We make small camera drones and sell them through specialist dealers. Their customers film close to people and want a guarded 3.5-inch quadcopter, so we request a design for one.

1. Volume: 5,000 a year.
2. Propellers are the 90 mm class with the standard mount: 1.5 mm pilot, two M2 screws 5 mm apart. Whatever the drone touches sideways must meet a guard, not a blade. A 50 N bump on a corner must not push the guard into a blade.
3. Size within 230 x 230 x 75 mm, antennas included, without battery and action camera.
4. Mass up to 310 g without battery. It carries a 160 g action camera and a 220 g battery, with thrust of at least five times take-off weight.
5. Battery: six cells, 22.2 V (25.2 V full), 1,100 to 1,300 mAh, XT60 plug, 20 mm strap. About 170 W in gentle cruise, for at least 6 minutes. The strap may pull 100 N and plugging in may push 50 N.
6. The nose camera is 20 mm wide, sees 155 degrees and has two M2 threads a side, 14 mm apart. It tilts by hand from level to at least 30 degrees up, sees neither guard nor propellers, and keeps its setting after a 50 N knock on the lens.
7. Both cameras need a picture free of rotor shake, and must stay on the drone in a crash.
8. The action camera's mount needs four M2 threads, 30 x 19.6 mm apart.
9. The video unit is 33.5 x 33.5 x 13 mm with M2 threads on a 25.5 mm square. Its USB port and card stay reachable.
10. Use is in dry weather, indoors and out. Owners change propellers without opening the frame; dealers reach the electronics with hand tools.
11. We have CNC machining, sheet cutting, 3D printing and an assembly room, and suppliers for plastics, rubber, castings, sheet metal, finishing and circuit boards.

## Design

**What the rotors must lift**

At the mass limit, take-off is 310 + 160 + 220 = 690 g, or 6.8 N. Five times that over four rotors is 8.5 N each. I design for 9.3 N.

The other loads are the 100 N strap, 50 N on the plug, 50 N on the lens and 50 N on a guard corner.

**Where the propellers go**

A 90 mm propeller in a 94.8 mm bore leaves 2.4 mm at the tips. Two ring walls of 2.1 mm with 1.4 mm between them then put the rotors 100.4 mm apart. The outline is 100.4 + 2 x 51.3 = 203 mm.

| Choice | Taken | Alternative | Why it loses |
|---|---|---|---|
| Rotor height | Under the plate | Above it | Blades sweep to 71 - 45 = 26 mm from the centre, so they would cut the corners of a battery about 40 x 70 mm. The battery would need a tower |
| Guard | One moulding | Four separate rings | A lone ring hangs on its own struts; joined rings share a bump with the posts and the other motors |
| Video unit | Turned 45 degrees | Square to the frame | Its rounded corners reach 22.0 mm, but the ring walls stand 21.5 mm from the centre |
| Main plate | Phenolic laminate, 3.5 mm | Aluminium or carbon laminate | Both conduct beside wires and solder joints and screen the antennas; aluminium is also about twice as dense |

The propellers lie 7.3 to 12.8 mm above the floor, inside a ring that spans 5.3 to 15.3 mm. The price is low ground clearance.

**One plate as the chassis**

Motors, controller and guard hang under the main plate; the battery and the camera plate ride on top. Screw heads under the battery sit flush in counterbores.

- Rear arm at full thrust: 9.3 N x 16 mm over 6.5 x 3.5² / 6 mm³ gives 11 MPa. The laminate bears roughly 100 MPa in bending.
- Plugging in: 50 N x 17.7 mm on the 17 mm of web beside the rear post gives about 25 MPa.

Carbon would be stiffer in a crash. That is the trade for an insulating frame.

**Guard, motors and screws that stay tight**

Nylon creeps under a screw head, so no main joint relies on it. Each motor base has four studs that pass through the guard's 1.5 mm floor and bear on the plate. Each post continues through the guard as a 3.6 mm sleeve, and the lower screw tightens on its end.

**Drive, the same for all four rotors**

- Need: 9.3 N from a 90 mm disc takes 227 W of ideal power. At 60 % efficiency that is 378 W, or 0.09 N m at 40,000 rpm.
- Motor: 3.6 mN m per ampere gives 0.09 N m at 25 A peak and 0.05 N m at 14 A lasting. Hovering at 1.6 N needs about 0.016 N m.
- Direct drive, with no reducer. Unloaded speed is 2,650 x 22.2 = 58,800 rpm.
- Bearings: two of 3 x 7 x 3 mm. Thrust of 9.3 N is small against a static rating of about 100 N.
- Supply: 4 x 14 = 56 A lasting, under the plug's 60 A. Full throttle draws 100 A, so it is for a few seconds only.

**Keeping shake out of the picture**

Hover turns the rotors at about 240 to 280 Hz. Both cameras share one 2 mm plate on four hollow silicone dampers, so the action camera's mass helps the isolation. I estimate resonances of 75 Hz sideways and 153 Hz vertically without the action camera. Vertical shake then falls only to 1 / ((242/153)² - 1) = 0.67. That is no steady picture, so the dampers must be made softer before release, then tested with and without the action camera, which will sag further on them.

A pin hangs from a cap through each damper. Its flange stays 1 mm clear of the rubber and catches only in a crash.

The nose camera sits between two cheeks, each with a pivot hole and an arc slot of 35 degrees. A 50 N knock at the lens's lower edge acts 14.5 mm from the pivot. That puts 50 x 14.5 / 14 = 52 N on two tilt screws, and each holds about 45 N by friction at 300 N clamp.

**Pieces and processes**

| Pieces | Material | Process | What it asks of the shape |
|---|---|---|---|
| Main, camera and bottom plates | Phenolic laminate | Routed | Inside corners of 0.9 mm or more |
| Guard | PA6-GF30 | Injection moulded | Parting at the ring tops, draft, four slides for the wall slots |
| Posts, caps, pins | 7075-T6 | Turned | Round forms, simple flats |
| Motor bases and bells | 7075-T6 | Turned, then milled | Bearing seats bored on the turning axis |
| Rails, cheeks | 7075-T6 | Milled | Through slots |
| Flux rings | 11SMnPb30 steel | Turned | Plain ring that carries the magnets' flux |
| Shafts | 420 stainless | Turned, hardened, ground | Journals to size after hardening |
| Propellers, two hands | Polycarbonate | Injection moulded | Roots flared into the hub |
| Dampers, board grommets | Silicone | Compression moulded | Stretch off the core |
| Tail and capacitor holders | TPU | Injection moulded | Holes 0.3 mm under what they grip |
| Controller board | FR4 | Etched, reflowed | Leads soldered on the open underside |

Bought: stators, magnets, bearings, nose camera, video unit, receiver, antennas, capacitor, XT60 socket, O-rings, plugs, cables, tape and fasteners.

**Wires beside open blades**

Three wires run under each arm, held by tape. Tape also holds the camera lead to the plate, so neither free length can reach a blade. The battery leads pass through tunnels in the capacitor holder. Coaxial plugs are pressed home through slots in the main plate.

**Assembly and service**

Build the motors first. Fit rails, socket, controller, posts and holders to the plate, and solder the supply leads. Add the camera plate, then the guard, then the motors, which hold it. Solder the motor wires through the open bay, close it with the bottom plate and video unit, and fit the propellers last.

A propeller comes off with two screws from below. Four screws open the bay, once the video unit's three coaxial plugs are pulled off. A new guard means removing all four motors, and a new motor means soldering.

**Check against the brief**

| Target | Verdict |
|---|---|
| 5,000 a year | Not shown yet: moulds carry the complex forms, but 32 turned or milled pieces a drone make 160,000 a year, so machine hours must be worked out |
| Guard meets contact first | Met at the sides for anything over about 3.3 mm thick; twigs can enter the wall slots at blade height, which must be closed or screened. The blades are open above and below |
| 50 N corner bump | To be tested; estimated movement 1.4 mm against 2.4 mm |
| 230 x 230 x 75 mm | Met: 203 x 206 x 66 mm at full camera tilt |
| Propeller, battery and nose camera fits | Met: 1.5 mm pilot, two M2 threads 5 mm apart; XT60, 20.4 mm strap slots; cheeks 20 mm apart, screws 14 mm |
| 310 g | To be weighed with the fitted board; 280 g estimated |
| Thrust five times weight | To be tested; 4 x 9.3 / 6.5 N = 5.7 |
| 170 W, 6 minutes | To be tested; 22.2 x 1.1 x 0.8 / 170 h = 6.9 minutes on the smallest battery |
| 100 N strap, 50 N plug | Met: about 120 MPa in a rail that yields at about 500, 25 MPa in the plate against roughly 100 |
| Tilt of 30 degrees by hand | Range met: 0 to 35 degrees, once the four camera screws are eased with a key; the buyer must say whether that counts as by hand |
| Clear view | To be tested; at level the nearest rim is 86 degrees off axis from the lens front, against a half view of 77.5 |
| 50 N lens knock | To be tested; 26 N on each tilt screw against about 45 N of friction |
| Steady picture | Missed without the action camera, as 0.67 of the vertical shake remains; to be tested with it |
| Cameras stay on | To be tested; pins and caps retain the camera plate |
| Action camera mount | Met: four M2 threads, 30 x 19.6 mm |
| Video unit, USB and card | Met through notches in the guard, with the propeller turned aside |
| Dry use, service | Met; motors and board are not sealed |

Weak spots: above about 15 degrees of tilt the camera hood leads the guard, by up to 3 mm, so it takes a head-on bump; the pivot must move back or the guard's front forward by that much. The drone lands on its bottom screws, so grass reaches the blades. It needs feet, for which the 75 mm limit leaves almost 9 mm. Blade-root stress at full speed is an estimated 46 MPa against a yield of 60, and needs a spin test. Polycarbonate tires well below its yield and a thrown blade could hurt someone being filmed, so the roots must be made stronger before release.

design.py (build123d, millimetres) builds the pieces and their assembly, and ends with product, the parts list, where each made piece names the folder of its shop programs. Its other words: bodies: what moves as one, the first standing still; joins: how the copies of a body hold; joints: a tree, each at 0 in the pose drawn; holds_by: the pair that keeps a setting, or hand, or load; stops: copies that meet at the end of a range; cables: drawn only; order: each copy with the way it comes from, and how far; show: about six seconds of the product at work; in_place: wound, tied or threaded where it sits; carries: the load of its use; yearly: how many are made in a year; spec: the ratings, loads, sizes and flows of such a product; turn: leaves its place by turning; drives: what moves each axis; tools: tool points with their payload; balances: it walks, flies, swims or balances. Part 1 of 2:

FILE: design.py
"""Guarded 3.5-inch pusher quadcopter for filming. X to the right, Y toward the nose, Z up."""
from functools import cache
from math import acos, cos, degrees, radians, sin, sqrt, tan

from build123d import *


# ---- Rotor square
ARM = 50.2  # each rotor axis from the centre, along X and Y
ROTORS = {"front left": (-1, 1), "front right": (1, 1), "rear right": (1, -1), "rear left": (-1, -1)}
ROTOR_ANGLES = (0.8, -0.3, 2, 3.4)

# ---- M2 fastenings
M2, M2_PITCH, M2_CORE, M2_CLEAR = 2, 0.4, 1.6, 2.2
TAP_ROOM = 0.8  # drilled beyond a blind thread
LEAD_IN = 0.3  # chamfer where one piece enters another
HEAD_D, HEAD_H, HEAD_KEY = 3.6, 1.3, 1.5  # button head
SUNK_D, SUNK_H = 4.5, 1.25  # ISO 10642 head
COUNTERBORE_D, COUNTERBORE_H = 4.2, 1.3
NUT_FLATS, NUT_H = 4, 1.6  # ISO 4032
PRESS_NUT_D, PRESS_NUT_GRIP, PRESS_NUT_FLANGE, PRESS_NUT_RIM = 3, 2, 4.4, 0.8
FLUSH_NUT_L, FLUSH_HEAD_D, FLUSH_HEAD_H = 1.9, 3.6, 0.6  # black press nuts, level with the camera plate
INSERT_D, INSERT_L = 3, 4

# ---- Main plate; outlines are rows of x, y, corner radius for the right half
PLATE_T = 3.5
PLATE_EDGE = [(17, 68.5, 2), (14.1, 87, 5), (14.3, 93.4, 3.5), (24, 97.7, 3.5), (28.6, 92.6, 3.5), (27.1, 86.5, 5),
              (38.4, 43.9, 1.3), (46, 49, 0), (49, 51, 0), (52, 48, 0), (44.6, 40.6, 0), (29.7, 26.2, 10), (29.7, 2.4, 3),
              (26.8, -0.3, 2), (26.8, -16.4, 2), (29.7, -19.3, 2.5), (29.7, -23.5, 2), (52, -48, 0), (47, -52, 0),
              (37, -41.3, 4), (14.8, -54.7, 3), (12.4, -58, 3), (8.2, -60.2, 3), (7.8, -63.8, 1.5)]
PLATE_WINDOWS = [
    [(22.6, 77, 0.9), (26, 74.3, 2), (27.5, 67.4, 0.9), (22.6, 69.8, 0.9)],
    [(22.8, 66.8, 0.9), (28.3, 63.9, 2), (31, 53.5, 0.9), (27.3, 54.3, 0.9), (26, 59.5, 2), (22.8, 61.5, 0.9)],
    [(7.9, 49, 0.9), (12.2, 49, 1.5), (17.2, 39.8, 1.5), (13.9, 32.5, 0.9), (10.7, 37.3, 1.5), (12, 41.2, 1.5)],
    [(5.5, -26.3, 0.9), (10.4, -32, 2), (9.3, -43.2, 1.1), (5.5, -39.6, 2)],
    [(16.1, -23.6, 2.2), (32.6, -37.5, 2.2), (14.7, -47.9, 2.2)]]
GILL, GILL_PITCH, GILLS = [(21, 21.7, 0.9), (21, 25.9, 1.5), (26.5, 29.8, 0.9), (26.5, 25.5, 1.5)], 7.8, 3
ARROW_WINDOW = [(0, 43.2, 0.9), (2.7, 39.5, 2), (3.7, 36, 1), (6.8, 35, 1), (7.2, 30.8, 0.9), (0, 33.1, 2)]
NOSE_WINDOW = [(0, 53.7, 3), (6, 55.4, 0.9), (6, 60, 1.5)]
BOARD_WINDOW_W, BOARD_WINDOW_L, BOARD_WINDOW_R = 12.2, 17.8, 2
SIDE_SLOT_X, SIDE_SLOT_W = 16.7, 3.8
CROSS_SLOT_Y, CROSS_SLOT_L, CROSS_SLOT_W = 20.8, 18, 3.6
TIE_SLOT_AT, TIE_SLOT_L, TIE_SLOT_W = (22.7, 8.7), 4.2, 2.6
SPARE_HOLE_AT = (17.3, 91.2)
PAD_R, PAD_NOTCH_AT, PAD_NOTCH_R, PAD_LOBE_R = 9, 9.2, 2.4, 2.6  # motor pad
INSIDE_R = 0.9  # smallest inside corner of the routed plates

# ---- Posts
POST_D, POST_THREAD, POST_CHAMFER = 5, 5.2, 0.2
POST_FLATS, POST_FLAT_L = 4, 11.5  # the flats take a spanner and key the capacitor holder
SLEEVE_D, SLEEVE_PLAY, FOOT_WASHER_D = 3.6, 0.1, 6  # each post goes on through its boss of the guard, so the screw tightens on metal
NOSE_POST_AT, FRONT_POST_Y, REAR_POST_Y = (23.1, 93.3), 27, -33

# ---- Strap rails, for a 20 mm strap
RAIL_X, RAIL_Y, RAIL_L, RAIL_W = 24.5, -0.7, 42.5, 4.6
RAIL_SLOT_L, RAIL_SLOT_W, RAIL_RAMP, RAIL_CHAMFER = 20.4, 1.9, 2.8, 0.4
RAIL_H, RAIL_GAP_L, RAIL_GAP_H, RAIL_SCREWS, RAIL_THREAD = 5.5, 23, 2.8, 31, 3.3

# ---- Guard; its own origin is in the top face of the rings, where the mould parts
BORE_R, WALL_R, RIM_R, BUMPER_R = 47.4, 49.5, 51.3, 54.8
RING_H, RIM_T, RING_DRAFT = 10, 2.4, 0.25
VENT_GROUPS, VENT_SPANS = (-1, 80.5), [(-36, -6.5), (-1.5, 1.5), (6.5, 36)]  # slots in each ring's wall, in degrees from straight outboard
VENT_DOWN, VENT_H, VENT_R, VENT_DRAFT = 4.9, 3, 0.8, 0.6  # the slots at the tail mirror those at the nose
BRIDGE_X, BRIDGE_R, BRIDGE_W, BRIDGE_Y = 82, 37, 3.4, 12
WAIST_HALF, WAIST_POCKET_L, WAIST_POCKET_H, WAIST_POCKET_RIM = 11, 19.4, 1.3, 1.3
STRUT_AT, STRUT_W, NECK_W, STRUT_DRAFT, STRUT_ROUND, STRUT_BLEND = 15.9, 4, 5.2, 1, 0.7, 1.6
CUP_WALL, CUP_PLAY, CUP_GAP = 1.25, 0.3, 9.6
CUP_FLOOR, CUP_DEPTH = 1.5, 2.5
BOSS_D, WEB_T, EAR_X, EAR_Y, EAR_BOSS_D = 6.4, 1.6, 23.8, -5.8, 6  # the ears stand clear behind the video unit's corners
LINK_Y, LINK_L = 48, 8  # webs between the left and right rings
PORT_W, PORT_H = 13, 5.5  # notches for the video unit's USB-C plug and card

# ---- Bottom plate and video unit, which lies corner-first between the rings
BOTTOM_T, SPINE_W, EAR_W = 1.5, 9, 5.6
BOTTOM_SLOTS = [(9.7, 10, 2.1), (5.3, 14, 2.1), (-3.5, 14, 10.6)]  # y, width, length
VIDEO_W, VIDEO_H, VIDEO_R, VIDEO_THREAD = 33.5, 13, 4, 3.5
STACK_PITCH = 25.5  # standard controller and video unit pattern

# ---- Motor 2105.5; its own Z runs from the mounting face to the propeller
MOUNT_CIRCLE, BELL_D = 12, 24.8
MOTOR_H, BASE_T, BASE_R, BASE_NOTCH_AT, BASE_NOTCH_R = 15, 3.3, 8.5, 8.9, 2.5
STUD_D, STUD_PLAY = 3.6, 0.2  # four studs of the base reach through the guard's cup and bear on the plate
TUBE_D, TUBE_H, TUBE_STEP_D, SHOULDER_D = 8.6, 10.6, 9.6, 6
BEARING_BORE, BEARING_D, BEARING_W, BEARING_Z = 3, 7, 3, 2.6  # 683 bearings
BEARING_SEAT, JOURNAL_D = BEARING_D - 0.01, BEARING_BORE - 0.005  # outer rings pressed in (N7), inner rings slide on the ground shaft
RING_CORD, RING_SQUEEZE = 0.6, 0.2  # O-ring under the shaft's washer, which preloads both bearings
SHAFT_END = BEARING_Z - RING_CORD * (1 - RING_SQUEEZE)
STATOR_D, STACK_H, STACK_Z, TEETH, COIL_OVERHANG = 21, 5.5, 4.9, 12, 1
MAGNETS, MAGNET_SPAN, MAGNET_H, AIR_GAP, GLUE = 14, 21, 6.2, 0.25, 0.02
FLUX_BORE, FLUX_Z, FLUX_H = 23.2, 4, 7.6
MAGNET_Z, MAGNET_PLAY, COMB_H = 4.45, 0.4, 1  # a comb on the bell spaces and seats the magnets; the play is in degrees
BELL_Z, BELL_WEB, HUB_D = 12, 1.3, 9.6
BELL_RECESS_R, BELL_CHAMFER, BELL_BLEND = STATOR_D / 2 + AIR_GAP, 0.5, 0.6
BELL_WINDOWS, BELL_WINDOW_R, SPOKE_W = 6, (5.8, 10.2), 1.8
COLLAR_D, SEAT_D, SEAT_TIGHT, SHAFT_THREAD, WASHER_T = 4.2, 2, 0.01, 4.4, 0.3
PILOT_D, PILOT_L, PROP_SCREWS = 1.5, 4, 5  # standard T-mount

# ---- Propeller: radius, trailing edge, leading edge, rise from one to the other, thickness
BLADES, PROP_HUB_H = 3, 5.5
BLADE_LAND, BLADE_NOSE = 0.8, 0.2  # thickness and rounding of the edges
BLADE_ROOT = [(2.5, -3.7, 3.7, 0.8, 4.2), (4.5, -4.1, 4.1, 1.8, 3.8), (6, -4.5, 4.5, 3, 3), (8, -5.2, 5.4, 4, 2.3)]  # flares into the hub, under the bell
BLADE = [*BLADE_ROOT, (13, -6.4, 6.6, 4.7, 1.5), (18, -6.9, 7.3, 4.8, 1.3),
         (23, -6.5, 7.6, 4.7, 1.3), (28, -6, 7.7, 4.4, 1.2), (33, -5.6, 7.4, 3.9, 1.2), (38, -5.5, 6.5, 3.2, 1.2),
         (41.5, -5.7, 5.5, 2.7, 1.2), (43.4, -5.8, 4.4, 2.4, 1.2), (44.3, -5.5, 3.4, 2.1, 1.2), (44.7, -4.8, 2.4, 1.7, 1.2)]
CAMBER = 0.04

# ---- Camera plate, dampers, cheeks and camera
DECK_T, DECK_GAP = 2, 6
DAMPER_X, DAMPER_Y, DAMPER_SPAN, DECK_LOBE_R = 22, 69.5, 33, 5.4
DECK_EDGE = [(9.4, 72.8, -2), (DAMPER_X, DAMPER_Y + DAMPER_SPAN / 2, DECK_LOBE_R), (53.7, DAMPER_Y, -30),
             (DAMPER_X, DAMPER_Y - DAMPER_SPAN / 2, DECK_LOBE_R), (0, 47.6, -8)]  # centres and radii of its arcs
DECK_WINDOW = [(16.1, 72.3, 0.9), (19.8, 69.7, 2), (21.4, 58.6, 0.9), (16.8, 61.2, 2)]
DECK_SLOT_Y, DECK_SLOT_L, DECK_SLOT_W = 62.9, 15, 3.4
CHEEK_SCREW, MOUNT_X, MOUNT_FRONT, MOUNT_REAR = (12.5, 68.2), 15, 75, 55.4  # four free M2 threads take an action camera's mount
DAMPER_NECK, DAMPER_BORE, DAMPER_BALL, DAMPER_WALL = 5.6, 3.6, 9.2, 1.1
DAMPER_LIP_D, DAMPER_FOOT_D, DAMPER_LIP = 9.4, 7.6, 1
CAP_D, CAP_TOP_D, CAP_H, CAP_RIM = 8.6, 5.4, 1.8, 0.5
CAP_SPIGOT, CAP_SPIGOT_D, PIN_D, PIN_HEAD_L, PIN_THREAD = 0.8, 3.5, 3.8, 5.9, 4.4  # the pin's head is tight in the damper's upper neck
PIN_WAIST, PIN_TRAVEL, PIN_FLANGE_D, PIN_FLANGE_T, PIN_FLATS = 1.8, 1, 7, 1.2, 5.5  # below it the pin hangs free, and catches only in a crash
CAMERA_W, CAMERA_H, CAMERA_BACK, CAMERA_FRONT, CAMERA_HOOD = 20, 23.3, -6, 18.3, 9
PIVOT_Y, PIVOT_UP, TILT, TILT_MOST = 79, 3, 20, 35
CAMERA_SCREWS, LENS_D, CAMERA_LEAD_AT = 14, 15, (4.6, -7)
CHEEK_T = 2
CHEEK_EDGE = [(-13.3, 3, 0), (3.4, 3, 3), (6.5, -2, 4), (13.4, -4.5, 3), (13.4, -12, 4), (7, -17.2, 5), (-3.4, -17.2, 3),
              (-4.4, -5, 3), (-7.6, -2.5, 2), (-7.6, 1, 1.7), (-13.3, 1, 0)]  # y, z from the pivot
FOOT_W, FOOT_T, FOOT_END, FOOT_DOWEL_D = 7.6, 2, -1.6, 3.1

# ---- Battery socket (XT60, flanged)
SOCKET_Y, SOCKET_SCREWS, SOCKET_PINS, SOCKET_PIN_D = -50.7, 20.6, 7.2, 3.5
SOCKET_W, SOCKET_L, SOCKET_FLANGE_W, SOCKET_FLANGE_T = 15.4, 8, 27.2, 2

# ---- Tail holder; its own origin is on the plate's top, at the centre of the motor square
TAIL_SCREW_AT, TAIL_PAD_T, TAIL_H, TAIL_DOWN = (5, -61), 2, 8.5, 5
TAIL_EDGE = [(2.4, -59.4, 0), (2.4, -58.5, 0), (7.3, -58.5, 2.2), (8.1, -63.5, 5), (10.9, -70, 5), (11.1, -73.8, 0.8),
             (7.4, -73.8, 0.8), (5.2, -66.5, 5), (3.8, -63.7, 2)]
TAIL_BAR_Y, TAIL_BAR_L, TAIL_BAR_H = -69.7, 4.8, 5
TAIL_SOCKET_AT, TAIL_SOCKET_D = (9.2, -71.4), 7
TAIL_TUBE_Y, TAIL_TUBE_D, TAIL_TUBE_BORE, TAIL_COLLAR_D = -74.4, 7, 3.4, 10
TAIL_SLIT = 1
AERIAL_LEAN, AERIAL_SPLAY, AERIAL_L, AERIAL_FOOT = 40, 37.5, 42, 6
STEM_D, AERIAL_HEAD_D, AERIAL_HEAD_L, FERRULE_D = 2.5, 12.2, 15, 3
GRIP = 0.3  # how much smaller the soft holders' holes are than what they hold
DIPOLE_Y, DIPOLE_UP, DIPOLE_L, DIPOLE_D, DIPOLE_TIP_L = -69.4, 2.9, 55.6, 2.2, 11.4
DIPOLE_SLIT, STUB_D, STUB_L, STUB_DOWN = 1.6, 1.6, 2.2, 45  # the dipole is pressed in from the front, and its stub turned down
FEED_WINDOW = [(0, -63.8, 0.6), (1.6, -65.2, 0.5), (1.6, -69.8, 0.5)]

# ---- Capacitor and receiver in their holder on the rear post; heights are from the plate's underside
CAPACITOR_D, CAPACITOR_L, CAPACITOR_X, CAPACITOR_END = 10, 20, 18.7, -42.3
HOLDER_LEFT, HOLDER_WALL, HOLDER_L, HOLDER_SHORT = -17, 1.7, 10, 7
CAPACITOR_DOWN, CAPACITOR_PITCH, RECEIVER_X, RECEIVER_DOWN = 7, 5, -10.5, 11.3
RECEIVER_W, RECEIVER_L, RECEIVER_T = 11, 11, 2.8
TUNNEL_DOWN, TUNNEL_D, GROOVE_X, GROOVE_W, GROOVE_H = 7, 3.8, 3.8, 1, 2.9  # ways for the battery leads and the antenna leads
HOLLOW_AT, HOLLOW_W, HOLLOW_H = (-11.8, -5), 6.6, 6.2  # cored out
POCKET_X, POCKET_W, HOLDER_WEB = 10.6, 3, 3.6

# ---- Controller board
BOARD_W, BOARD_T, BOARD_HOLE = 32, 1.6, 3
BOARD_REAR, BOARD_NOTCH_X, BOARD_R = -27, 12, 2
PHASE_AT, PHASE_PITCH, PHASE_FIRST = 14.9, 3.85, 0.6  # motor pads, turned like a pinwheel
BATTERY_PAD_AT, BATTERY_SLOT, VIDEO_SOCKET_AT = (4.8, -24.1), (2.8, 3.6), (-1.9, -18.8)
CAPACITOR_PAD_AT, CAPACITOR_HOLE = [(7.9, -21.3), (10.4, -21.3)], 0.9  # plus and minus
VIDEO_PLUG_Y, VIDEO_PLUG_Z, PLUG_W, PLUG_H, PLUG_IN, PLUG_OUT = -7, 10, 7, 2.8, 3.5, 1.5  # JST SH six-way plug
HEADER_W, HEADER_L, HEADER_H = 8, 3.6, 4.25  # JST SH upright socket
RECEIVER_PAD_AT = [(-9.4 + 1.3 * k, -14.8) for k in range(4)]
GROMMET_D, GROMMET_LIP = 4.4, 2

# ---- Cables
MOTOR_WIRE, BATTERY_WIRE, BATTERY_CORE, SIGNAL_WIRE, COAX, CAMERA_COAX = 1.5, 3.4, 1.9, 0.5, 1.1, 1.6
TAPE_AT, TAPE_L, TAPE_T = 48, 10, 0.2  # holds the motor wires to each arm, this far from the centre
LEAD_TAPE_Y, LEAD_TAPE_W = 48.5, 6.4  # holds the camera's lead to the plate, too short on either side to reach a blade
COAX_PLUG_D, COAX_PLUG_L, COAX_PLUG_H, COAX_PLUG_IN = 2, 3, 1.2, 0.8  # U.FL
ANTENNA_PLUG_AT, ANTENNA_PLUG_TURNS = (17.6, -2), (-65, -120)  # under the plate's side slots, beside the board
CAMERA_PLUG_Y, CAMERA_PLUG_W, CAMERA_PLUG_L = 19, 4.4, 3  # under the plate's front slot

# ---- Heights above the floor
RING_DOWN, BAY_DEPTH = 17.5, 12.5
BOTTOM_Z = HEAD_H
RING_Z = BOTTOM_Z + BOTTOM_T + BAY_DEPTH
TOP = RING_Z + RING_DOWN
UNDER = TOP - PLATE_T
POST_L = UNDER - RING_Z
MOTOR_Z = UNDER - CUP_FLOOR
DECK_Z = TOP + DECK_GAP
BOARD_Z = UNDER - NUT_H - GROMMET_LIP - BOARD_T
VIDEO_TOP = BOTTOM_Z + BOTTOM_T + VIDEO_H

ON_FLOOR = (Align.CENTER, Align.CENTER, Align.MIN)
HANGING = (Align.CENTER, Align.CENTER, Align.MAX)


def polar(r, angle, centre=(0, 0)):
    return centre[0] + r * cos(radians(angle)), centre[1] + r * sin(radians(angle))


def pair(x, y):
    return [(-x, y), (x, y)]


def flipped(rows):
    return [(-x, *rest) for x, *rest in reversed(rows)]


def whole(rows):
    """An outline that is symmetric about the centre line, from its right half."""
    return rows + flipped([row for row in rows if row[0]])


ROTOR_AT = [(sx * ARM, sy * ARM) for sx, sy in ROTORS.values()]
MOUNT_AT = [polar(MOUNT_CIRCLE / 2, 90 * k) for k in range(4)]
MOTOR_SCREW_AT = [(x + u, y + v) for x, y in ROTOR_AT for u, v in MOUNT_AT]
STACK_AT = [(sx * STACK_PITCH / 2, sy * STACK_PITCH / 2) for sx, sy in ROTORS.values()]
VIDEO_AT = [polar(STACK_PITCH / sqrt(2), 90 * k) for k in range(4)]
CENTRE_POSTS, NOSE_POSTS, EARS = [(0, FRONT_POST_Y), (0, REAR_POST_Y)], pair(*NOSE_POST_AT), pair(EAR_X, EAR_Y)
DAMPER_AT = pair(DAMPER_X, DAMPER_Y + DAMPER_SPAN / 2) + pair(DAMPER_X, DAMPER_Y - DAMPER_SPAN / 2)
RAIL_SCREW_AT = pair(RAIL_X, RAIL_Y + RAIL_SCREWS / 2) + pair(RAIL_X, RAIL_Y - RAIL_SCREWS / 2)
PRESS_NUT_AT = pair(SOCKET_SCREWS / 2, SOCKET_Y) + pair(*TAIL_SCREW_AT)
CHEEK_SCREW_AT, CHEEK_NUT_AT, MOUNT_NUT_AT = pair(*CHEEK_SCREW), pair(MOUNT_X, MOUNT_FRONT), pair(MOUNT_X, MOUNT_REAR)
COUNTERBORE_AT = MOTOR_SCREW_AT + STACK_AT + CENTRE_POSTS + pair(*SPARE_HOLE_AT)
PLATE_HOLE_AT = COUNTERBORE_AT + NOSE_POSTS + RAIL_SCREW_AT
BOTTOM_HOLE_AT = VIDEO_AT + CENTRE_POSTS + EARS
ROTOR_TURNS = (90, 0, 270, 180)  # of each rotor's arm and speed controller, from the front right one
PHASE_Y = [PHASE_FIRST + k * PHASE_PITCH for k in range(3)]
PROP_SCREW_AT = pair(PROP_SCREWS / 2, 0)
PIN_L = DAMPER_LIP + PLATE_T + DECK_GAP + DECK_T + DAMPER_LIP - CAP_SPIGOT + PIN_TRAVEL


# ---------------------------------------------------------------- sketches

def outline(arcs):
    """The face inside rows of start, middle, end of an arc, with straight lines from one to the next."""
    if sum(a[1].cross(b[1]).Z for a, b in zip(arcs, arcs[1:] + arcs[:1])) < 0:
        arcs = [arc[::-1] for arc in reversed(arcs)]
    with BuildSketch() as sketch:
        with BuildLine():
            for (start, middle, end), following in zip(arcs, arcs[1:] + arcs[:1]):
                if (start - end).length > 1e-6:
                    ThreePointArc(start, middle, end)
                if (end - following[0]).length > 1e-6:
                    Line(end, following[0])
        make_face()
    return sketch.face()


def rounded(rows):
    """A polygon through rows of x, y, corner radius."""
    corners, arcs = [Vector(x, y) for x, y, _ in rows], []
    for k, (corner, (_, _, radius)) in enumerate(zip(corners, rows)):
        back, on = (corners[k - 1] - corner).normalized(), (corners[(k + 1) % len(rows)] - corner).normalized()
        half = radians(back.get_angle(on)) / 2
        middle = corner + (back + on).normalized() * (radius / sin(half) - radius) if radius else corner
        arcs.append((corner + back * radius / tan(half), middle, corner + on * radius / tan(half)))
    return outline(arcs)


def belted(rows):
    """An outline that runs clockwise like a belt round circles of x, y, radius; a negative radius is a hollow."""
    normals = []
    for (x0, y0, r0), (x1, y1, r1) in zip(rows, rows[1:] + rows[:1]):
        run = Vector(x1 - x0, y1 - y0)
        normals.append(run.normalized().rotate(Axis.Z, degrees(acos((r0 - r1) / run.length))))
    return outline([tuple(Vector(x, y) + n * r for n in (before, (before + after).normalized(), after))
                    for (x, y, r), before, after in zip(rows, normals[-1:] + normals[:-1], normals)])


def sharp_corners(sketch):
    ends = [(edge @ t, (edge % t) * way) for edge in sketch.edges() for t, way in ((0, 1), (1, -1))]
    return [v for v in sketch.vertices() if sum((way for p, way in ends if (p - Vector(v)).length < 1e-4), Vector()).length > 0.03]


def turned(rows):
    """The half section of a round piece, from rows of radius, z."""
    with BuildSketch(Plane.XZ) as section:
        Polygon(*rows, align=None)
    return section.sketch


@cache
def pad_outline(grow=0.0):
    """The lobed end of an arm that points along the diagonal."""
    with BuildSketch() as pad:
        Circle(PAD_R + grow)
        with PolarLocations(PAD_NOTCH_AT, 2, 135):
            Circle(PAD_NOTCH_R - grow, mode=Mode.SUBTRACT)
        fillet(sharp_corners(pad), PAD_LOBE_R + grow)
    return pad.sketch


ARM_PLACES = [Pos(*at) * Rot(0, 0, turn) for at, turn in zip(ROTOR_AT, ROTOR_TURNS)]


# ---------------------------------------------------------------- plates

@cache
def main_plate_outline():
    with BuildSketch() as plate:
        add(rounded(whole(PLATE_EDGE)))
        add([place * pad_outline() for place in ARM_PLACES])
        fillet(sharp_corners(plate), INSIDE_R)
        gills = [[(x, y + k * GILL_PITCH, r) for x, y, r in GILL] for k in range(GILLS)]
        for window in PLATE_WINDOWS + gills:
            add([rounded(window), rounded(flipped(window))], mode=Mode.SUBTRACT)
        add([rounded(whole(ARROW_WINDOW)), rounded(whole(NOSE_WINDOW))], mode=Mode.SUBTRACT)
        RectangleRounded(BOARD_WINDOW_W, BOARD_WINDOW_L, BOARD_WINDOW_R, mode=Mode.SUBTRACT)
        with Locations(*pair(SIDE_SLOT_X, 0)):
            SlotOverall(BOARD_WINDOW_L, SIDE_SLOT_W, rotation=90, mode=Mode.SUBTRACT)
        with Locations((0, CROSS_SLOT_Y), (0, -CROSS_SLOT_Y)):
            SlotOverall(CROSS_SLOT_L, CROSS_SLOT_W, mode=Mode.SUBTRACT)
        with Locations(*pair(*TIE_SLOT_AT)):
            SlotOverall(TIE_SLOT_L, TIE_SLOT_W, rotation=90, mode=Mode.SUBTRACT)
        with Locations((0, SOCKET_Y)):
            RectangleRounded(SOCKET_W + 0.3, SOCKET_L + 0.3, INSIDE_R, mode=Mode.SUBTRACT)
    return plate.face()


def make_main_plate():
    with BuildPart() as plate:
        extrude(main_plate_outline(), -PLATE_T)
        with Locations(*PLATE_HOLE_AT):
            Hole(M2_CLEAR / 2)
        with Locations(*COUNTERBORE_AT):
            Hole(COUNTERBORE_D / 2, COUNTERBORE_H)
        with Locations(*PRESS_NUT_AT):
            Hole(PRESS_NUT_D / 2)
        with Locations(*DAMPER_AT):
            Hole(DAMPER_NECK / 2)
    return plate.part


@cache
def camera_plate_outline():
    with BuildSketch() as plate:
        add(belted(whole(DECK_EDGE)))
        add([rounded(DECK_WINDOW), rounded(flipped(DECK_WINDOW))], mode=Mode.SUBTRACT)
        with Locations((0, DECK_SLOT_Y)):
            RectangleRounded(DECK_SLOT_L, DECK_SLOT_W, 1, mode=Mode.SUBTRACT)
    return plate.face()


def make_camera_plate():
    with BuildPart() as plate:
        extrude(camera_plate_outline(), -DECK_T)
        with Locations(*DAMPER_AT):
            Hole(DAMPER_NECK / 2)
        with Locations(*CHEEK_SCREW_AT):
            CounterBoreHole(PRESS_NUT_D / 2, FLUSH_HEAD_D / 2, FLUSH_HEAD_H)
        with Locations(*CHEEK_NUT_AT, *MOUNT_NUT_AT):
            Hole(PRESS_NUT_D / 2)
    return plate.part


@cache
def bottom_plate_outline():
    with BuildSketch() as plate:
        corner, spine, ear = VIDEO_W / sqrt(2), SPINE_W / 2, EAR_W / 2
        add(rounded(whole([(spine, FRONT_POST_Y + BOSS_D / 2, 3), (spine, corner - spine, 2), (EAR_X + ear, corner - EAR_X - ear, 2.5),
                           (EAR_X + ear, EAR_Y - ear, 2.5), (corner + EAR_Y - ear, EAR_Y - ear, 2), (spine, spine - corner, 2), (spine, REAR_POST_Y - BOSS_D / 2, 3)])))
        for y, width, length in BOTTOM_SLOTS:
            with Locations((0, y)):
                RectangleRounded(width, length, 1, mode=Mode.SUBTRACT)
    return plate.face()


def make_bottom_plate():
    with BuildPart() as plate:
        extrude(bottom_plate_outline(), -BOTTOM_T)
        with Locations(*BOTTOM_HOLE_AT):
            Hole(M2_CLEAR / 2)
    return plate.part


# ---------------------------------------------------------------- guard

def rim_outline():
    """The top flange of the right pair of rings, with its bumpers and side bridge."""
    front = lambda r, angle: polar(r, angle, (ARM, ARM))
    rear = lambda r, angle: polar(r, -angle, (ARM, -ARM))
    bridge_end = BRIDGE_X + BRIDGE_R - sqrt(BRIDGE_R ** 2 - BRIDGE_Y ** 2)
    with BuildSketch() as rim:
        with BuildLine():
            ThreePointArc(front(WALL_R, 180), front(50.4, 165), front(RIM_R, 148))
            ThreePointArc(front(RIM_R, 148), front(54.6, 134), front(BUMPER_R, 121))
            ThreePointArc(rear(WALL_R, 180), rear(51.8, 150), rear(BUMPER_R, 121))
            for ring, side in ((front, 1), (rear, -1)):
                Line(ring(BUMPER_R, 121), ring(RIM_R, 116))
                ThreePointArc(ring(RIM_R, 116), ring(RIM_R, 100), ring(RIM_R, 80))
                ThreePointArc(ring(RIM_R, 80), ring(52.6, 58), ring(BUMPER_R, 40.5))
                Line(ring(BUMPER_R, 40.5), ring(RIM_R, 36))
                ThreePointArc(ring(RIM_R, 36), ring(RIM_R, 15), ring(RIM_R, -3))
                ThreePointArc(ring(RIM_R, -3), ring(52.5, -25), ring(BUMPER_R, -42))
                Line(ring(BUMPER_R, -42), (bridge_end, side * BRIDGE_Y))
                Polyline(ring(WALL_R, 180), ring(0, 0), (ARM, 0))
            ThreePointArc((bridge_end, BRIDGE_Y), (BRIDGE_X, 0), (bridge_end, -BRIDGE_Y))
        make_face()
        for ring, side in ((front, 1), (rear, -1)):
            for spot, radius in ((ring(BUMPER_R, 121), 2), (ring(RIM_R, 116), 2), (ring(BUMPER_R, 40.5), 2), (ring(RIM_R, 36), 3),
                                 (ring(BUMPER_R, -42), 2), ((bridge_end, side * BRIDGE_Y), 4)):
                fillet(rim.vertices().sort_by_distance(spot)[0], radius)
        with Locations((ARM, 0)):
            Rectangle(2 * WAIST_HALF + 4, 12)
        add(waist_windows(), mode=Mode.SUBTRACT)
    return rim.sketch


def waist_windows():
    """The two openings between a front and a rear ring, either side of their waist."""
    with BuildSketch() as windows:
        with Locations((ARM, 0)):
            Rectangle(1.4 * ARM, 0.8 * ARM)
            Rectangle(2 * WAIST_HALF, ARM, mode=Mode.SUBTRACT)
        with Locations((ARM, ARM), (ARM, -ARM)):
            Circle(WALL_R, mode=Mode.SUBTRACT)
        with Locations((BRIDGE_X + BRIDGE_R, 0)):
            Circle(BRIDGE_R + BRIDGE_W, mode=Mode.SUBTRACT)
        fillet(windows.vertices().filter_by(lambda v: abs(v.X - ARM) < WAIST_HALF + 1), 1.9)
        fillet(windows.vertices().filter_by(lambda v: v.X > BRIDGE_X - 2 * BRIDGE_W), 0.8)
    return windows.sketch


def waist_pocket():
    with BuildPart() as pocket:
        with BuildSketch() as shape:
            Rectangle(WAIST_POCKET_L, WAIST_HALF)
            with Locations((0, ARM), (0, -ARM)):
                Circle(BORE_R + WAIST_POCKET_RIM, mode=Mode.SUBTRACT)
            fillet(sharp_corners(shape), 0.6)
        extrude(amount=-WAIST_POCKET_H)
    return pocket.part


STRUT_NEAR, STRUT_FAR = STRUT_AT - STRUT_W / 2, STRUT_AT + STRUT_W / 2
STRUT_FOOT = [(STRUT_NEAR, 45.5, 2), (STRUT_NEAR - 3.5, BUMPER_R, 0), (STRUT_FAR + 2.5, BUMPER_R - 4, 0), (STRUT_FAR, 43, 2)]


def fork_outline():
    """A motor cup with its neck and two struts, about the rotor axis; the arm comes from -X, -Y."""
    near, far, neck = STRUT_NEAR, STRUT_FAR, NECK_W / sqrt(2)
    half = [(0, neck, 0), (near, near + neck, 4), *STRUT_FOOT]
    with BuildSketch() as fork:
        add(rounded(half + [(far, far, 2)] + [(y, x, r) for x, y, r in reversed(half)]))
        add(pad_outline(CUP_PLAY + CUP_WALL))
        fillet([v for v in sharp_corners(fork) if Vector(v).length < 2 * PAD_R], 4)
    return fork.face()


def dome(rows):
    """A body of revolution under a smooth crown through rows of radius, z."""
    with BuildPart() as body:
        with BuildSketch(Plane.XZ):
            add(rounded([(0, -1, 0), (0, rows[0][1], 0), *rows, (rows[-1][0], -1, 0)]))
        revolve()
    return body.part


@cache
def fork_tower():
    """Cup and struts, with everything under them down to the top of the ring."""
    rim = UNDER + CUP_DEPTH - RING_Z
    with BuildPart() as tower:
        extrude(fork_outline(), RING_DOWN, taper=STRUT_DRAFT)
        add(dome([(15, rim, 20), (26, rim - 3.5, 30), (47.6, 5.2, 3), (RIM_R - 0.4, 0, 0)]), mode=Mode.INTERSECT)
        crown = tower.faces().filter_by(lambda face: face.normal_at().Z > 0.3).edges()
        flanks = tower.faces().filter_by(lambda face: 0 <= face.normal_at().Z < 0.3).edges()
        fillet(crown.filter_by(lambda edge: edge in flanks), STRUT_ROUND)
    return tower.part


@cache
def fork_room():
    """The air under cup and struts."""
    floor = MOTOR_Z - RING_Z
    return dome([(15.5, floor, 12), (26, floor - 3.3, 30), (45.4, 2.4, 3), (BORE_R, 0, 0)])


@cache
def strut_blends():
    """The fillets on both sides of each strut's foot, across the top of the ring."""
    with BuildPart() as blends:
        for start, end in (STRUT_FOOT[:2], STRUT_FOOT[2:]):
            start, way = Vector(start[:2]), Vector(end[:2]) - Vector(start[:2])
            with BuildSketch(Plane(start - way / 2, x_dir=way.rotate(Axis.Z, 90), z_dir=way)):
                with Locations((-STRUT_ROUND, 0)):
                    Rectangle(STRUT_BLEND + STRUT_ROUND, STRUT_BLEND / 1.5, align=Align.MIN)
                with Locations((STRUT_BLEND - 0.2, STRUT_BLEND - 0.05)):
                    Circle(STRUT_BLEND, mode=Mode.SUBTRACT)
            extrude(amount=2 * way.length)
        revolve(turned([(BORE_R + 0.1, 0), (RIM_R - 0.6, 0), (RIM_R - 0.6 - STRUT_BLEND, STRUT_BLEND), (BORE_R + 0.3, STRUT_BLEND)]), mode=Mode.INTERSECT)
        mirror(about=Plane((0, 0, 0), z_dir=(1, -1, 0)))
    return blends.part


@cache
def fork():
    with BuildPart() as strut:
        add(fork_tower())
        add(fork_room(), mode=Mode.SUBTRACT)
        add(strut_blends())
        with BuildSketch(Plane.XY.offset(UNDER - RING_Z)):
            add(pad_outline(CUP_PLAY))
            with Locations(polar(PAD_R, 225)):
                Rectangle(PAD_R, CUP_GAP, rotation=45)
        extrude(amount=PLATE_T, mode=Mode.SUBTRACT)
        with Locations(*[(x, y, UNDER - RING_Z) for x, y in MOUNT_AT]):
            Hole((STUD_D + STUD_PLAY) / 2, PLATE_T)
    return strut.part


@cache
def vents(group):
    """One group of slots in each of the four rings, drawn out to the sides (group 0) or to nose and tail (group 1)."""
    draw = 90 * group
    with BuildPart() as slots:
        for span in VENT_SPANS:
            (x0, y0), (x1, y1) = (polar(BORE_R, VENT_GROUPS[group] - draw + angle) for angle in span)
            start = min(x0, x1) - 2
            with BuildSketch(Plane.YZ.offset(start)), Locations(((y0 + y1) / 2, -VENT_DOWN)):
                RectangleRounded(y1 - y0, VENT_H, VENT_R)
            extrude(amount=BUMPER_R + 2 - start, taper=-VENT_DRAFT)
        Cylinder(BORE_R - 1, 2 * RING_H, mode=Mode.SUBTRACT)
    with BuildPart() as all_four:
        add(Pos(ARM, ARM) * Rot(0, 0, draw) * slots.part)
        mirror(about=Plane.XZ)
        mirror(about=Plane.YZ)
    return all_four.part


def sleeve_hole():
    """The hole for a post, which narrows downward from the parting face."""
    r = (SLEEVE_D + SLEEVE_PLAY) / 2
    return Cone(r, r + RING_DRAFT / 2, BAY_DEPTH, align=HANGING, mode=Mode.PRIVATE)


@cache
def guard_rings():
    """All of the guard that lies under the parting face, without the slots that slides form."""
    wall = [(0, 0), (WALL_R, 0), (WALL_R, -RIM_T), (WALL_R - 1.5 * RING_DRAFT, -RING_H), (0, -RING_H)]
    bore = [(0, 0), (BORE_R, 0), (BORE_R + 2 * RING_DRAFT, -2 * RING_H), (0, -2 * RING_H)]
    haunch = [(BORE_R + 1, -RIM_T), (RIM_R - 0.3, -RIM_T), (BORE_R + 1, -0.8 * RING_H)]
    inner, outer = BRIDGE_R + BRIDGE_W - 2, BRIDGE_R + BRIDGE_W
    bridge = [(inner, 0), (outer, 0), (outer, -RIM_T), (outer - RING_DRAFT, -RING_H), (inner + RING_DRAFT, -RING_H)]
    hole = sleeve_hole()
    with BuildPart() as half:
        extrude(rim_outline(), -RIM_T)
        revolve(Pos(BRIDGE_X + BRIDGE_R, 0) * Rot(0, 0, 160) * turned(bridge), Axis((BRIDGE_X + BRIDGE_R, 0, 0), (0, 0, 1)), 40)
        for y, start in ((ARM, -45), (-ARM, -145)):
            axis = Axis((ARM, y, 0), (0, 0, 1))
            revolve(Pos(ARM, y) * turned(wall), axis)
            revolve(Pos(ARM, y) * Rot(0, 0, start) * turned(haunch), axis, 190)
        add(Pos(ARM, 0) * waist_pocket(), mode=Mode.SUBTRACT)
    with BuildPart() as rings:
        add(half.part)
        mirror(about=Plane.YZ)
        with BuildSketch():  # flat webs between the left and right rings
            with Locations((0, LINK_Y), (0, -LINK_Y)):
                Rectangle(6, LINK_L)
        extrude(amount=-RIM_T)
        for at, size in [(p, (20, WEB_T + 0.4)) for p in CENTRE_POSTS] + [(p, (WEB_T + 0.4, 20)) for p in pair(EAR_X, 0)]:
            with BuildSketch(), Locations(at):
                Rectangle(*size)
            extrude(amount=-RING_H + 1, taper=1.3)
        for places, d in ((CENTRE_POSTS + NOSE_POSTS, BOSS_D), (EARS, EAR_BOSS_D)):
            with Locations(*places):
                Cone(d / 2 - RING_DRAFT, d / 2, BAY_DEPTH, align=HANGING)
        for x, y in ROTOR_AT:
            revolve(Pos(x, y) * turned(bore), Axis((x, y, 0), (0, 0, 1)), mode=Mode.SUBTRACT)
        add([Pos(x, y) * hole for x, y in CENTRE_POSTS + NOSE_POSTS], mode=Mode.SUBTRACT)
        with Locations(*[(x, y, -BAY_DEPTH) for x, y in EARS]):
            Cylinder(INSERT_D / 2, INSERT_L, align=ON_FLOOR, mode=Mode.SUBTRACT)
            Cone(M2_CLEAR / 2 + 0.15, M2_CLEAR / 2, BAY_DEPTH, align=ON_FLOOR, mode=Mode.SUBTRACT)
        for angle in (135, 225):
            with BuildSketch(Plane((*polar(VIDEO_W / 2 + 2, angle), -RING_H), x_dir=(*polar(1, angle + 90), 0), z_dir=(*polar(1, angle), 0))):
                add(rounded(whole([(PORT_W / 2 + 0.4, -1, 0), (PORT_W / 2, PORT_H, 1.5)])))
            extrude(amount=8, mode=Mode.SUBTRACT)
    return rings.part


def make_guard():
    with BuildPart() as guard:
        add(guard_rings())
        add([vents(0), vents(1)], mode=Mode.SUBTRACT)
        add([place * fork() for place in ARM_PLACES])
    return guard.part


# ---------------------------------------------------------------- posts and rails

POST_SLEEVE = [(SLEEVE_D / 2 - POST_CHAMFER, -BAY_DEPTH), (SLEEVE_D / 2, POST_CHAMFER - BAY_DEPTH), (SLEEVE_D / 2, 0), (POST_D / 2, 0)]


def make_post():
    """Its origin is in the shoulder that stands on the guard."""
    with BuildPart() as post:
        revolve(turned([(0, -BAY_DEPTH), *POST_SLEEVE, (POST_D / 2, POST_L - POST_CHAMFER), (POST_D / 2 - POST_CHAMFER, POST_L), (0, POST_L)]))
        with Locations(*[(x, y, POST_L) for x, y in pair(POST_FLATS, 0)]):
            Box(POST_FLATS, POST_D, POST_FLAT_L, align=HANGING, mode=Mode.SUBTRACT)
        for end in (Pos(0, 0, -BAY_DEPTH), Pos(0, 0, POST_L) * Rot(180, 0, 0)):
            revolve(end * tapped(POST_THREAD), mode=Mode.SUBTRACT)
    return post.part


def make_foot_washer():
    return washer(M2_CLEAR, FOOT_WASHER_D, BOTTOM_T)


def rail_outline():
    with BuildSketch() as rail:
        SlotOverall(RAIL_L, RAIL_W, rotation=90)
        SlotOverall(RAIL_SLOT_L, RAIL_SLOT_W, rotation=90, mode=Mode.SUBTRACT)
    return rail.face()


def tapped(depth):
    """The section of a blind M2 hole that runs up from z = 0."""
    drilled = depth + TAP_ROOM
    return turned([(0, 0), (M2 / 2, 0), (M2 / 2, depth), (M2_CORE / 2, depth), (M2_CORE / 2, drilled), (0, drilled + 0.3)])


def make_strap_rail():
    with BuildPart() as rail:
        extrude(rail_outline(), RAIL_H)
        with BuildSketch(Plane.YZ):
            Polygon(*whole([(RAIL_L / 2 + 1, 0), (RAIL_L / 2 + 1, RAIL_H - RAIL_RAMP - 1), (RAIL_L / 2 - RAIL_RAMP, RAIL_H)]), align=None)
            Rectangle(RAIL_GAP_L, 2 * RAIL_GAP_H, mode=Mode.SUBTRACT)
        extrude(amount=RAIL_W, both=True, mode=Mode.INTERSECT)
        chamfer(rail.edges().filter_by(Axis.Y).group_by(Axis.Z)[-1].group_by(SortBy.LENGTH)[-1], RAIL_CHAMFER)
        for y in (-RAIL_SCREWS / 2, RAIL_SCREWS / 2):
            revolve(Pos(0, y) * tapped(RAIL_THREAD), Axis((0, y, 0), (0, 0, 1)), mode=Mode.SUBTRACT)
    return rail.part


# ---------------------------------------------------------------- motor

def base_outline():
    with BuildSketch() as flange:
        Circle(BASE_R)
        with PolarLocations(BASE_NOTCH_AT, 4, 45):
            Circle(BASE_NOTCH_R, mode=Mode.SUBTRACT)
        fillet(sharp_corners(flange), 1.5)
    return flange.face()


BASE_TUBE = [(TUBE_STEP_D / 2, BASE_T), (TUBE_STEP_D / 2, STACK_Z), (TUBE_D / 2, STACK_Z), (TUBE_D / 2, TUBE_H - 0.2), (TUBE_D / 2 - 0.2, TUBE_H)]
BASE_BORE = [(BEARING_D / 2 + LEAD_IN, -CUP_FLOOR), (BEARING_D / 2 + LEAD_IN, 0), (BEARING_SEAT / 2, LEAD_IN), (BEARING_SEAT / 2, BEARING_Z + BEARING_W), (SHOULDER_D / 2, BEARING_Z + BEARING_W),
             (SHOULDER_D / 2, TUBE_H - BEARING_W), (BEARING_SEAT / 2, TUBE_H - BEARING_W), (BEARING_SEAT / 2, TUBE_H - LEAD_IN), (BEARING_D / 2 + LEAD_IN, TUBE_H)]


def make_motor_base():
    with BuildPart() as base:
        extrude(base_outline(), BASE_T)
        revolve(turned([(0, BASE_T), *BASE_TUBE, (0, TUBE_H)]))
        revolve(turned([(0, -CUP_FLOOR), *BASE_BORE, (0, TUBE_H)]), mode=Mode.SUBTRACT)
        with Locations(*MOUNT_AT):
            Cylinder(STUD_D / 2, CUP_FLOOR, align=HANGING)
            Hole(M2 / 2)
    return base.part


def bell_windows():
    with BuildSketch() as windows:
        Circle(BELL_WINDOW_R[1])
        Circle(BELL_WINDOW_R[0], mode=Mode.SUBTRACT)
        with PolarLocations(BELL_D / 4, BELL_WINDOWS):
            Rectangle(BELL_D / 2, SPOKE_W, mode=Mode.SUBTRACT)
        fillet(windows.vertices(), 1.3)
    return windows.sketch


def magnet_slot():
    """The room for one magnet between two teeth of the comb."""
    with BuildSketch() as slot:
        ends = [polar(r, angle) for r, angle in ((BELL_RECESS_R - 2, -MAGNET_PLAY / 2), (SPIGOT_R + 2, -MAGNET_PLAY / 2),
                                                 (SPIGOT_R + 2, MAGNET_SPAN + MAGNET_PLAY / 2), (BELL_RECESS_R - 2, MAGNET_SPAN + MAGNET_PLAY / 2))]
        Polygon(*ends, align=None)
    return slot.face()


SPIGOT_R, RIM_Z, WEB_Z, COMB_Z = (FLUX_BORE - GLUE) / 2, FLUX_Z + FLUX_H, BELL_Z + BELL_WEB, MAGNET_Z + MAGNET_H - COMB_H
BELL_SPIGOT_EDGE = [(SPIGOT_R - 0.2, COMB_Z), (SPIGOT_R, COMB_Z + 0.2), (SPIGOT_R, RIM_Z), (BELL_D / 2, RIM_Z)]
BELL_BACK = [(BELL_D / 2, WEB_Z - BELL_CHAMFER), (BELL_D / 2 - BELL_CHAMFER, WEB_Z), (HUB_D / 2 + BELL_BLEND, WEB_Z), (HUB_D / 2, WEB_Z + BELL_BLEND), (HUB_D / 2, MOTOR_H)]


def make_motor_bell():
    slot = magnet_slot()
    with BuildPart() as bell:
        revolve(turned([(SEAT_D / 2, BELL_Z), (BELL_RECESS_R, BELL_Z), (BELL_RECESS_R, COMB_Z), *BELL_SPIGOT_EDGE, *BELL_BACK, (SEAT_D / 2, MOTOR_H)]))
        extrude(bell_windows(), MOTOR_H, mode=Mode.SUBTRACT)
        with BuildSketch(Plane.XY.offset(COMB_Z)), PolarLocations(0, MAGNETS):
            add(slot)
        extrude(amount=COMB_H, mode=Mode.SUBTRACT)
        with Locations(*PROP_SCREW_AT):
            Hole(M2 / 2, MOTOR_H + 1)
    return bell.part


def make_flux_ring():
    with BuildPart() as ring:
        with Locations((0, 0, FLUX_Z)):
            Cylinder(BELL_D / 2, FLUX_H, align=ON_FLOOR)
            Cylinder(FLUX_BORE / 2, FLUX_H, align=ON_FLOOR, mode=Mode.SUBTRACT)
    return ring.part


SHAFT_JOURNAL = [(BEARING_BORE / 2 - 0.1, SHAFT_END), (JOURNAL_D / 2, SHAFT_END + 0.2), (JOURNAL_D / 2, TUBE_H), (COLLAR_D / 2, TUBE_H)]
SHAFT_NOSE = [(COLLAR_D / 2, BELL_Z), ((SEAT_D + SEAT_TIGHT) / 2, BELL_Z), ((SEAT_D + SEAT_TIGHT) / 2, MOTOR_H - 0.6), (PILOT_D / 2, MOTOR_H - 0.15),
              (PILOT_D / 2, MOTOR_H + PILOT_L - LEAD_IN), (PILOT_D / 2 - LEAD_IN, MOTOR_H + PILOT_L)]


def make_motor_shaft():
    with BuildPart() as shaft:
        revolve(turned([(0, SHAFT_END), *SHAFT_JOURNAL, *SHAFT_NOSE, (0, MOTOR_H + PILOT_L)]))
        revolve(Pos(0, 0, SHAFT_END) * tapped(SHAFT_THREAD), mode=Mode.SUBTRACT)
    return shaft.part


TOOTH_W, YOKE_R, SHOE_R = 1.5, 5.8, STATOR_D / 2 - 0.8


def make_stator_core():
    with BuildPart() as core:
        with BuildSketch(Plane.XY.offset(STACK_Z)):
            Circle(STATOR_D / 2)
            Circle(SHOE_R, mode=Mode.SUBTRACT)
            with PolarLocations(SHOE_R, TEETH):
                Rectangle(3, 1.3, mode=Mode.SUBTRACT)
            with PolarLocations((YOKE_R + SHOE_R) / 2, TEETH, 180 / TEETH):
                Rectangle(SHOE_R - YOKE_R + 0.6, TOOTH_W)
            Circle(YOKE_R)
            Circle(TUBE_D / 2 + GLUE, mode=Mode.SUBTRACT)
        extrude(amount=STACK_H)
    return core.part


def make_stator_winding():
    start, end, tall = YOKE_R + 0.3, SHOE_R - 0.35, STACK_H + 2 * COIL_OVERHANG
    with BuildPart() as coil:
        for x, width in ((start, 2.9), (end, 4)):
            with BuildSketch(Plane.YZ.offset(x)), Locations((0, STACK_Z + STACK_H / 2)):
                RectangleRounded(width, tall, 1.1)
        loft()
        with Locations((start, 0, STACK_Z)):
            Box(2 * start, TOOTH_W, STACK_H, align=ON_FLOOR, mode=Mode.SUBTRACT)
    with BuildPart() as winding:
        with PolarLocations(0, TEETH, 180 / TEETH):
            add(coil.part)
        with Locations((0, 0, STACK_Z - COIL_OVERHANG + 0.2)):  # wires that cross from coil to coil
            Cylinder(start + 0.5, 0.6, align=ON_FLOOR)
            Cylinder(start - 0.4, 0.6, align=ON_FLOOR, mode=Mode.SUBTRACT)
    return winding.part


def make_magnet():
    inner, outer, top = STATOR_D / 2 + AIR_GAP, FLUX_BORE / 2 - GLUE, MAGNET_Z + MAGNET_H
    with BuildPart() as magnet:
        revolve(turned([(inner, MAGNET_Z), (outer, MAGNET_Z), (outer, top), (inner, top)]), revolution_arc=MAGNET_SPAN)
    return magnet.part


def make_bearing_outer():
    with BuildPart() as ring:
        revolve(turned([(BEARING_D / 2, 0), (BEARING_D / 2, BEARING_W), (2.85, BEARING_W), (2.85, BEARING_W - 0.3), (2.2, BEARING_W - 0.3),
                        (2.2, 0.3), (2.85, 0.3), (2.85, 0)]))
    return ring.part


def washer(bore, outside, thick):
    with BuildPart() as ring:
        Cylinder(outside / 2, thick, align=ON_FLOOR)
        Hole(bore / 2)
    return ring.part


def make_bearing_inner():
    return washer(BEARING_BORE, 4.3, BEARING_W)

def make_preload_ring():
    with BuildPart() as ring:
        Torus((BEARING_BORE + RING_CORD) / 2, RING_CORD / 2)
    return ring.part


def make_shaft_washer():
    return washer(M2 + 0.1, COLLAR_D, WASHER_T)


# ---------------------------------------------------------------- propeller

def camber_point(row, share, lift=0.0):
    """A point of a blade's mean line, from 0 at the trailing edge to 1 at the leading edge."""
    r, trailing, leading, rise, _ = row
    arch = 4 * CAMBER * (leading - trailing) * share * (1 - share)
    return trailing + share * (leading - trailing), r, -PROP_HUB_H / 2 + rise * (share - 0.5) + arch + lift


def blade_section(row):
    fullness = [(0, 0), (0.2, 0.5), (0.45, 0.9), (0.7, 1), (0.88, 0.65), (1, 0)]
    sides = [[camber_point(row, share, way * (BLADE_LAND + full * (row[4] - BLADE_LAND)) / 2) for share, full in fullness] for way in (1, -1)]
    with BuildLine() as section:
        for side in sides:
            Spline(*side)
        beyond = BLADE_NOSE / (row[2] - row[1])
        ThreePointArc(sides[0][0], camber_point(row, -beyond), sides[1][0])
        ThreePointArc(sides[0][-1], camber_point(row, 1 + beyond), sides[1][-1])
    return Face(section.wire())


@cache
def make_propeller_cw():
    """Turns clockwise seen from above; its seat is at z = 0 and it blows toward -Z."""
    hub, waist = HUB_D / 2, -PROP_HUB_H / 2
    with BuildPart() as blade:
        loft([blade_section(row) for row in BLADE])
    with BuildPart() as propeller:
        revolve(turned([(0, 0), (hub - 0.05, 0), (hub, waist), (hub - 0.05, -PROP_HUB_H), (0, -PROP_HUB_H)]))
        with PolarLocations(0, BLADES):
            add(blade.part)
        Hole(PILOT_D / 2 + 0.03)
        with Locations(*PROP_SCREW_AT):
            Hole(M2_CLEAR / 2)
    return propeller.part


def make_propeller_ccw():
    with BuildPart() as propeller:
        add(mirror(make_propeller_cw(), Plane.YZ, mode=Mode.PRIVATE))
    return propeller.part


# ---------------------------------------------------------------- camera suspension

def damper_section(core=False):
    """Z = 0 is the top of the main plate. With core, the room inside."""
    neck, bore, ball, mid = DAMPER_NECK / 2, DAMPER_BORE / 2, DAMPER_BALL / 2, DECK_GAP / 2
    low, deck = -PLATE_T - DAMPER_LIP, DECK_GAP + DECK_T
    with BuildSketch(Plane.XZ) as section:
        with BuildLine():
            inside = [(bore, DECK_GAP - DAMPER_WALL), (bore, deck + DAMPER_LIP)], [(bore, low), (bore, DAMPER_WALL)]
            Line(*inside[0])
            Line(*inside[1])
            ThreePointArc((bore, DAMPER_WALL), (ball - DAMPER_WALL, mid), (bore, DECK_GAP - DAMPER_WALL))
            if core:
                Polyline((bore, low), (0, low), (0, deck + DAMPER_LIP), (bore, deck + DAMPER_LIP))
            else:
                Polyline((bore, low), (DAMPER_FOOT_D / 2 - 0.6, low), (DAMPER_FOOT_D / 2, -PLATE_T - 0.4), (DAMPER_FOOT_D / 2, -PLATE_T),
                         (neck, -PLATE_T), (neck, 0), (ball - 1.1, 0))
                ThreePointArc((ball - 1.1, 0), (ball, mid), (ball - 1.1, DECK_GAP))
                Polyline((ball - 1.1, DECK_GAP), (neck, DECK_GAP), (neck, deck), (DAMPER_LIP_D / 2, deck), (DAMPER_LIP_D / 2, deck + 0.6),
                         (CAP_D / 2, deck + DAMPER_LIP), (bore, deck + DAMPER_LIP))
        make_face()
    return section.sketch


def make_damper():
    with BuildPart() as damper:
        revolve(damper_section())
    return damper.part


def make_damper_cap():
    spigot = CAP_SPIGOT_D / 2
    with BuildPart() as cap:
        revolve(turned([(M2_CLEAR / 2, -CAP_SPIGOT), (spigot, -CAP_SPIGOT), (spigot, 0), (CAP_D / 2, 0), (CAP_D / 2, CAP_RIM),
                        (CAP_TOP_D / 2, CAP_H), (SUNK_D / 2, CAP_H), (M2_CLEAR / 2, CAP_H - (SUNK_D - M2_CLEAR) / 2)]))
    return cap.part


PIN_HEAD = [(PIN_D / 2 - LEAD_IN, 0), (PIN_D / 2, LEAD_IN), (PIN_D / 2, PIN_HEAD_L)]
PIN_OUTSIDE = PIN_HEAD + [(PIN_WAIST / 2, PIN_HEAD_L), (PIN_WAIST / 2, PIN_L), (PIN_FLANGE_D / 2, PIN_L), (PIN_FLANGE_D / 2, PIN_L + PIN_FLANGE_T)]


def make_damper_pin():
    with BuildPart() as pin:
        revolve(turned([(0, 0), *PIN_OUTSIDE, (0, PIN_L + PIN_FLANGE_T)]))
        revolve(tapped(PIN_THREAD), mode=Mode.SUBTRACT)
        Box(PIN_FLATS, PIN_FLANGE_D + 1, PIN_L + PIN_FLANGE_T, align=ON_FLOOR, mode=Mode.INTERSECT)  # spanner flats
    return pin.part


def cheek_outline():
    """Y and Z from the pivot, drawn as X and Y; the slot lets the camera tilt from level to its highest."""
    with BuildSketch() as cheek:
        add(rounded(CHEEK_EDGE))
        with BuildLine(mode=Mode.PRIVATE) as track:
            CenterArc((0, 0), CAMERA_SCREWS, -90, TILT_MOST)
        SlotArc(track.wire(), M2 + 0.1, mode=Mode.SUBTRACT)
    return cheek.face()


FOOT_HOLES = [(x - CAMERA_W / 2, y - PIVOT_Y, d) for (x, y), d in ((CHEEK_SCREW, M2_CLEAR), ((MOUNT_X, MOUNT_FRONT), FOOT_DOWEL_D))]
FOOT_START, FOOT_TOP = CHEEK_EDGE[0][:2]


@cache
def make_right_cheek():
    with BuildPart() as cheek:
        extrude(Plane.YZ * cheek_outline(), CHEEK_T)
        with Locations((0, FOOT_START, FOOT_TOP)):
            Box(FOOT_W, FOOT_END - FOOT_START, FOOT_T, align=(Align.MIN, Align.MIN, Align.MAX))
        with Locations(Plane.YZ):
            Hole(M2 / 2 + 0.05, FOOT_W)
        for x, y, d in FOOT_HOLES:
            with Locations((x, y, FOOT_TOP)):
                Hole(d / 2, FOOT_T)
    return cheek.part


def make_left_cheek():
    with BuildPart() as cheek:
        add(mirror(make_right_cheek(), Plane.YZ, mode=Mode.PRIVATE))
    return cheek.part


def make_camera():
    """Its origin is on the tilt axis, and it looks along +Y."""
    mid, body_h = -CAMERA_SCREWS / 2, CAMERA_W
    with BuildPart() as camera:
        with Locations((0, CAMERA_BACK, mid)):
            Box(CAMERA_W, CAMERA_HOOD - CAMERA_BACK, body_h, align=(Align.CENTER, Align.MIN, Align.CENTER))
        fillet(camera.edges().filter_by(Axis.X).group_by(Axis.Y)[0], 2)
        with BuildSketch(Plane.XZ.offset(-CAMERA_HOOD)), Locations((0, mid)):  # lens hood
            add(rounded(whole([(5, CAMERA_H / 2, 2), (CAMERA_W / 2, 5, 2), (CAMERA_W / 2, -5, 2), (5, -CAMERA_H / 2, 2)])))
        extrude(amount=CAMERA_HOOD - CAMERA_FRONT)
        chamfer(camera.faces().sort_by(Axis.Y)[-1].edges(), 0.6)
        with BuildSketch(Plane.XY.offset(mid + body_h / 2)):  # cover over the cable
            add(rounded(whole([(5.6, 0, 4), (5.6, CAMERA_HOOD + 2, 0)])))
        extrude(amount=(CAMERA_H - body_h) / 2 - 0.05, taper=25)
        with BuildSketch(Plane.XY.offset(mid + CAMERA_H / 2)), Locations((0, 3.6)):  # the cover's cross-head screw, flush in its seat
            Circle(1.35)
            Circle(1.15, mode=Mode.SUBTRACT)
            Rectangle(1.5, 0.35)
            Rectangle(0.35, 1.5)
        extrude(amount=-0.5, mode=Mode.SUBTRACT)
        with Locations((0, CAMERA_BACK, mid + body_h / 2)):  # notch in the back
            Box(9.4, 1.6, 8, mode=Mode.SUBTRACT)
        for y, length in ((CAMERA_HOOD - 1.5, 4), (CAMERA_BACK + 1.5, 4)):  # reliefs at the corners
            with Locations(*[(x, y, mid + z) for x, z in pair(CAMERA_W / 2, body_h / 2) + pair(CAMERA_W / 2, -body_h / 2)]):
                Box(4, length, 3, mode=Mode.SUBTRACT)
        with Locations(Plane.XZ.offset(-CAMERA_FRONT)), Locations((0, mid)):
            Hole(LENS_D / 2, 2)
        for side in (-1, 1):
            with Locations(Plane.YZ.offset(side * CAMERA_W / 2)), Locations((0, 0), (0, -CAMERA_SCREWS)):
                Hole(M2 / 2, 2.5)
    return camera.part


def make_camera_lens():
    with BuildPart() as lens:
        with BuildSketch():
            with BuildLine():
                Polyline((0, CAMERA_FRONT + 1.2), (0, CAMERA_FRONT - 2), (LENS_D / 2, CAMERA_FRONT - 2), (LENS_D / 2, CAMERA_FRONT - 1))
                TangentArc((0, CAMERA_FRONT + 1.2), (LENS_D / 2, CAMERA_FRONT - 1), tangent=(1, 0))
            make_face()
        revolve(axis=Axis.Y)
    return lens.part


# ---------------------------------------------------------------- tail

def aerial_place(side):
    """Z runs up the stem of a video antenna, from the middle of its socket."""
    way = Vector(*polar(sin(radians(AERIAL_LEAN)), -90 + side * (90 - AERIAL_SPLAY)), cos(radians(AERIAL_LEAN)))
    return Location(Plane((side * TAIL_SOCKET_AT[0], TAIL_SOCKET_AT[1], -TAIL_DOWN / 2), x_dir=way.cross(Vector(0, 0, 1)), z_dir=way))


def feed_window():
    """The opening through the floor, where the dipole's lead and its plug go down."""
    with BuildPart() as window:
        extrude(Pos(0, 0, DIPOLE_UP + DIPOLE_D / 2 + 0.2) * rounded(whole(FEED_WINDOW)), -TAIL_H - TAIL_DOWN)
    return window.part
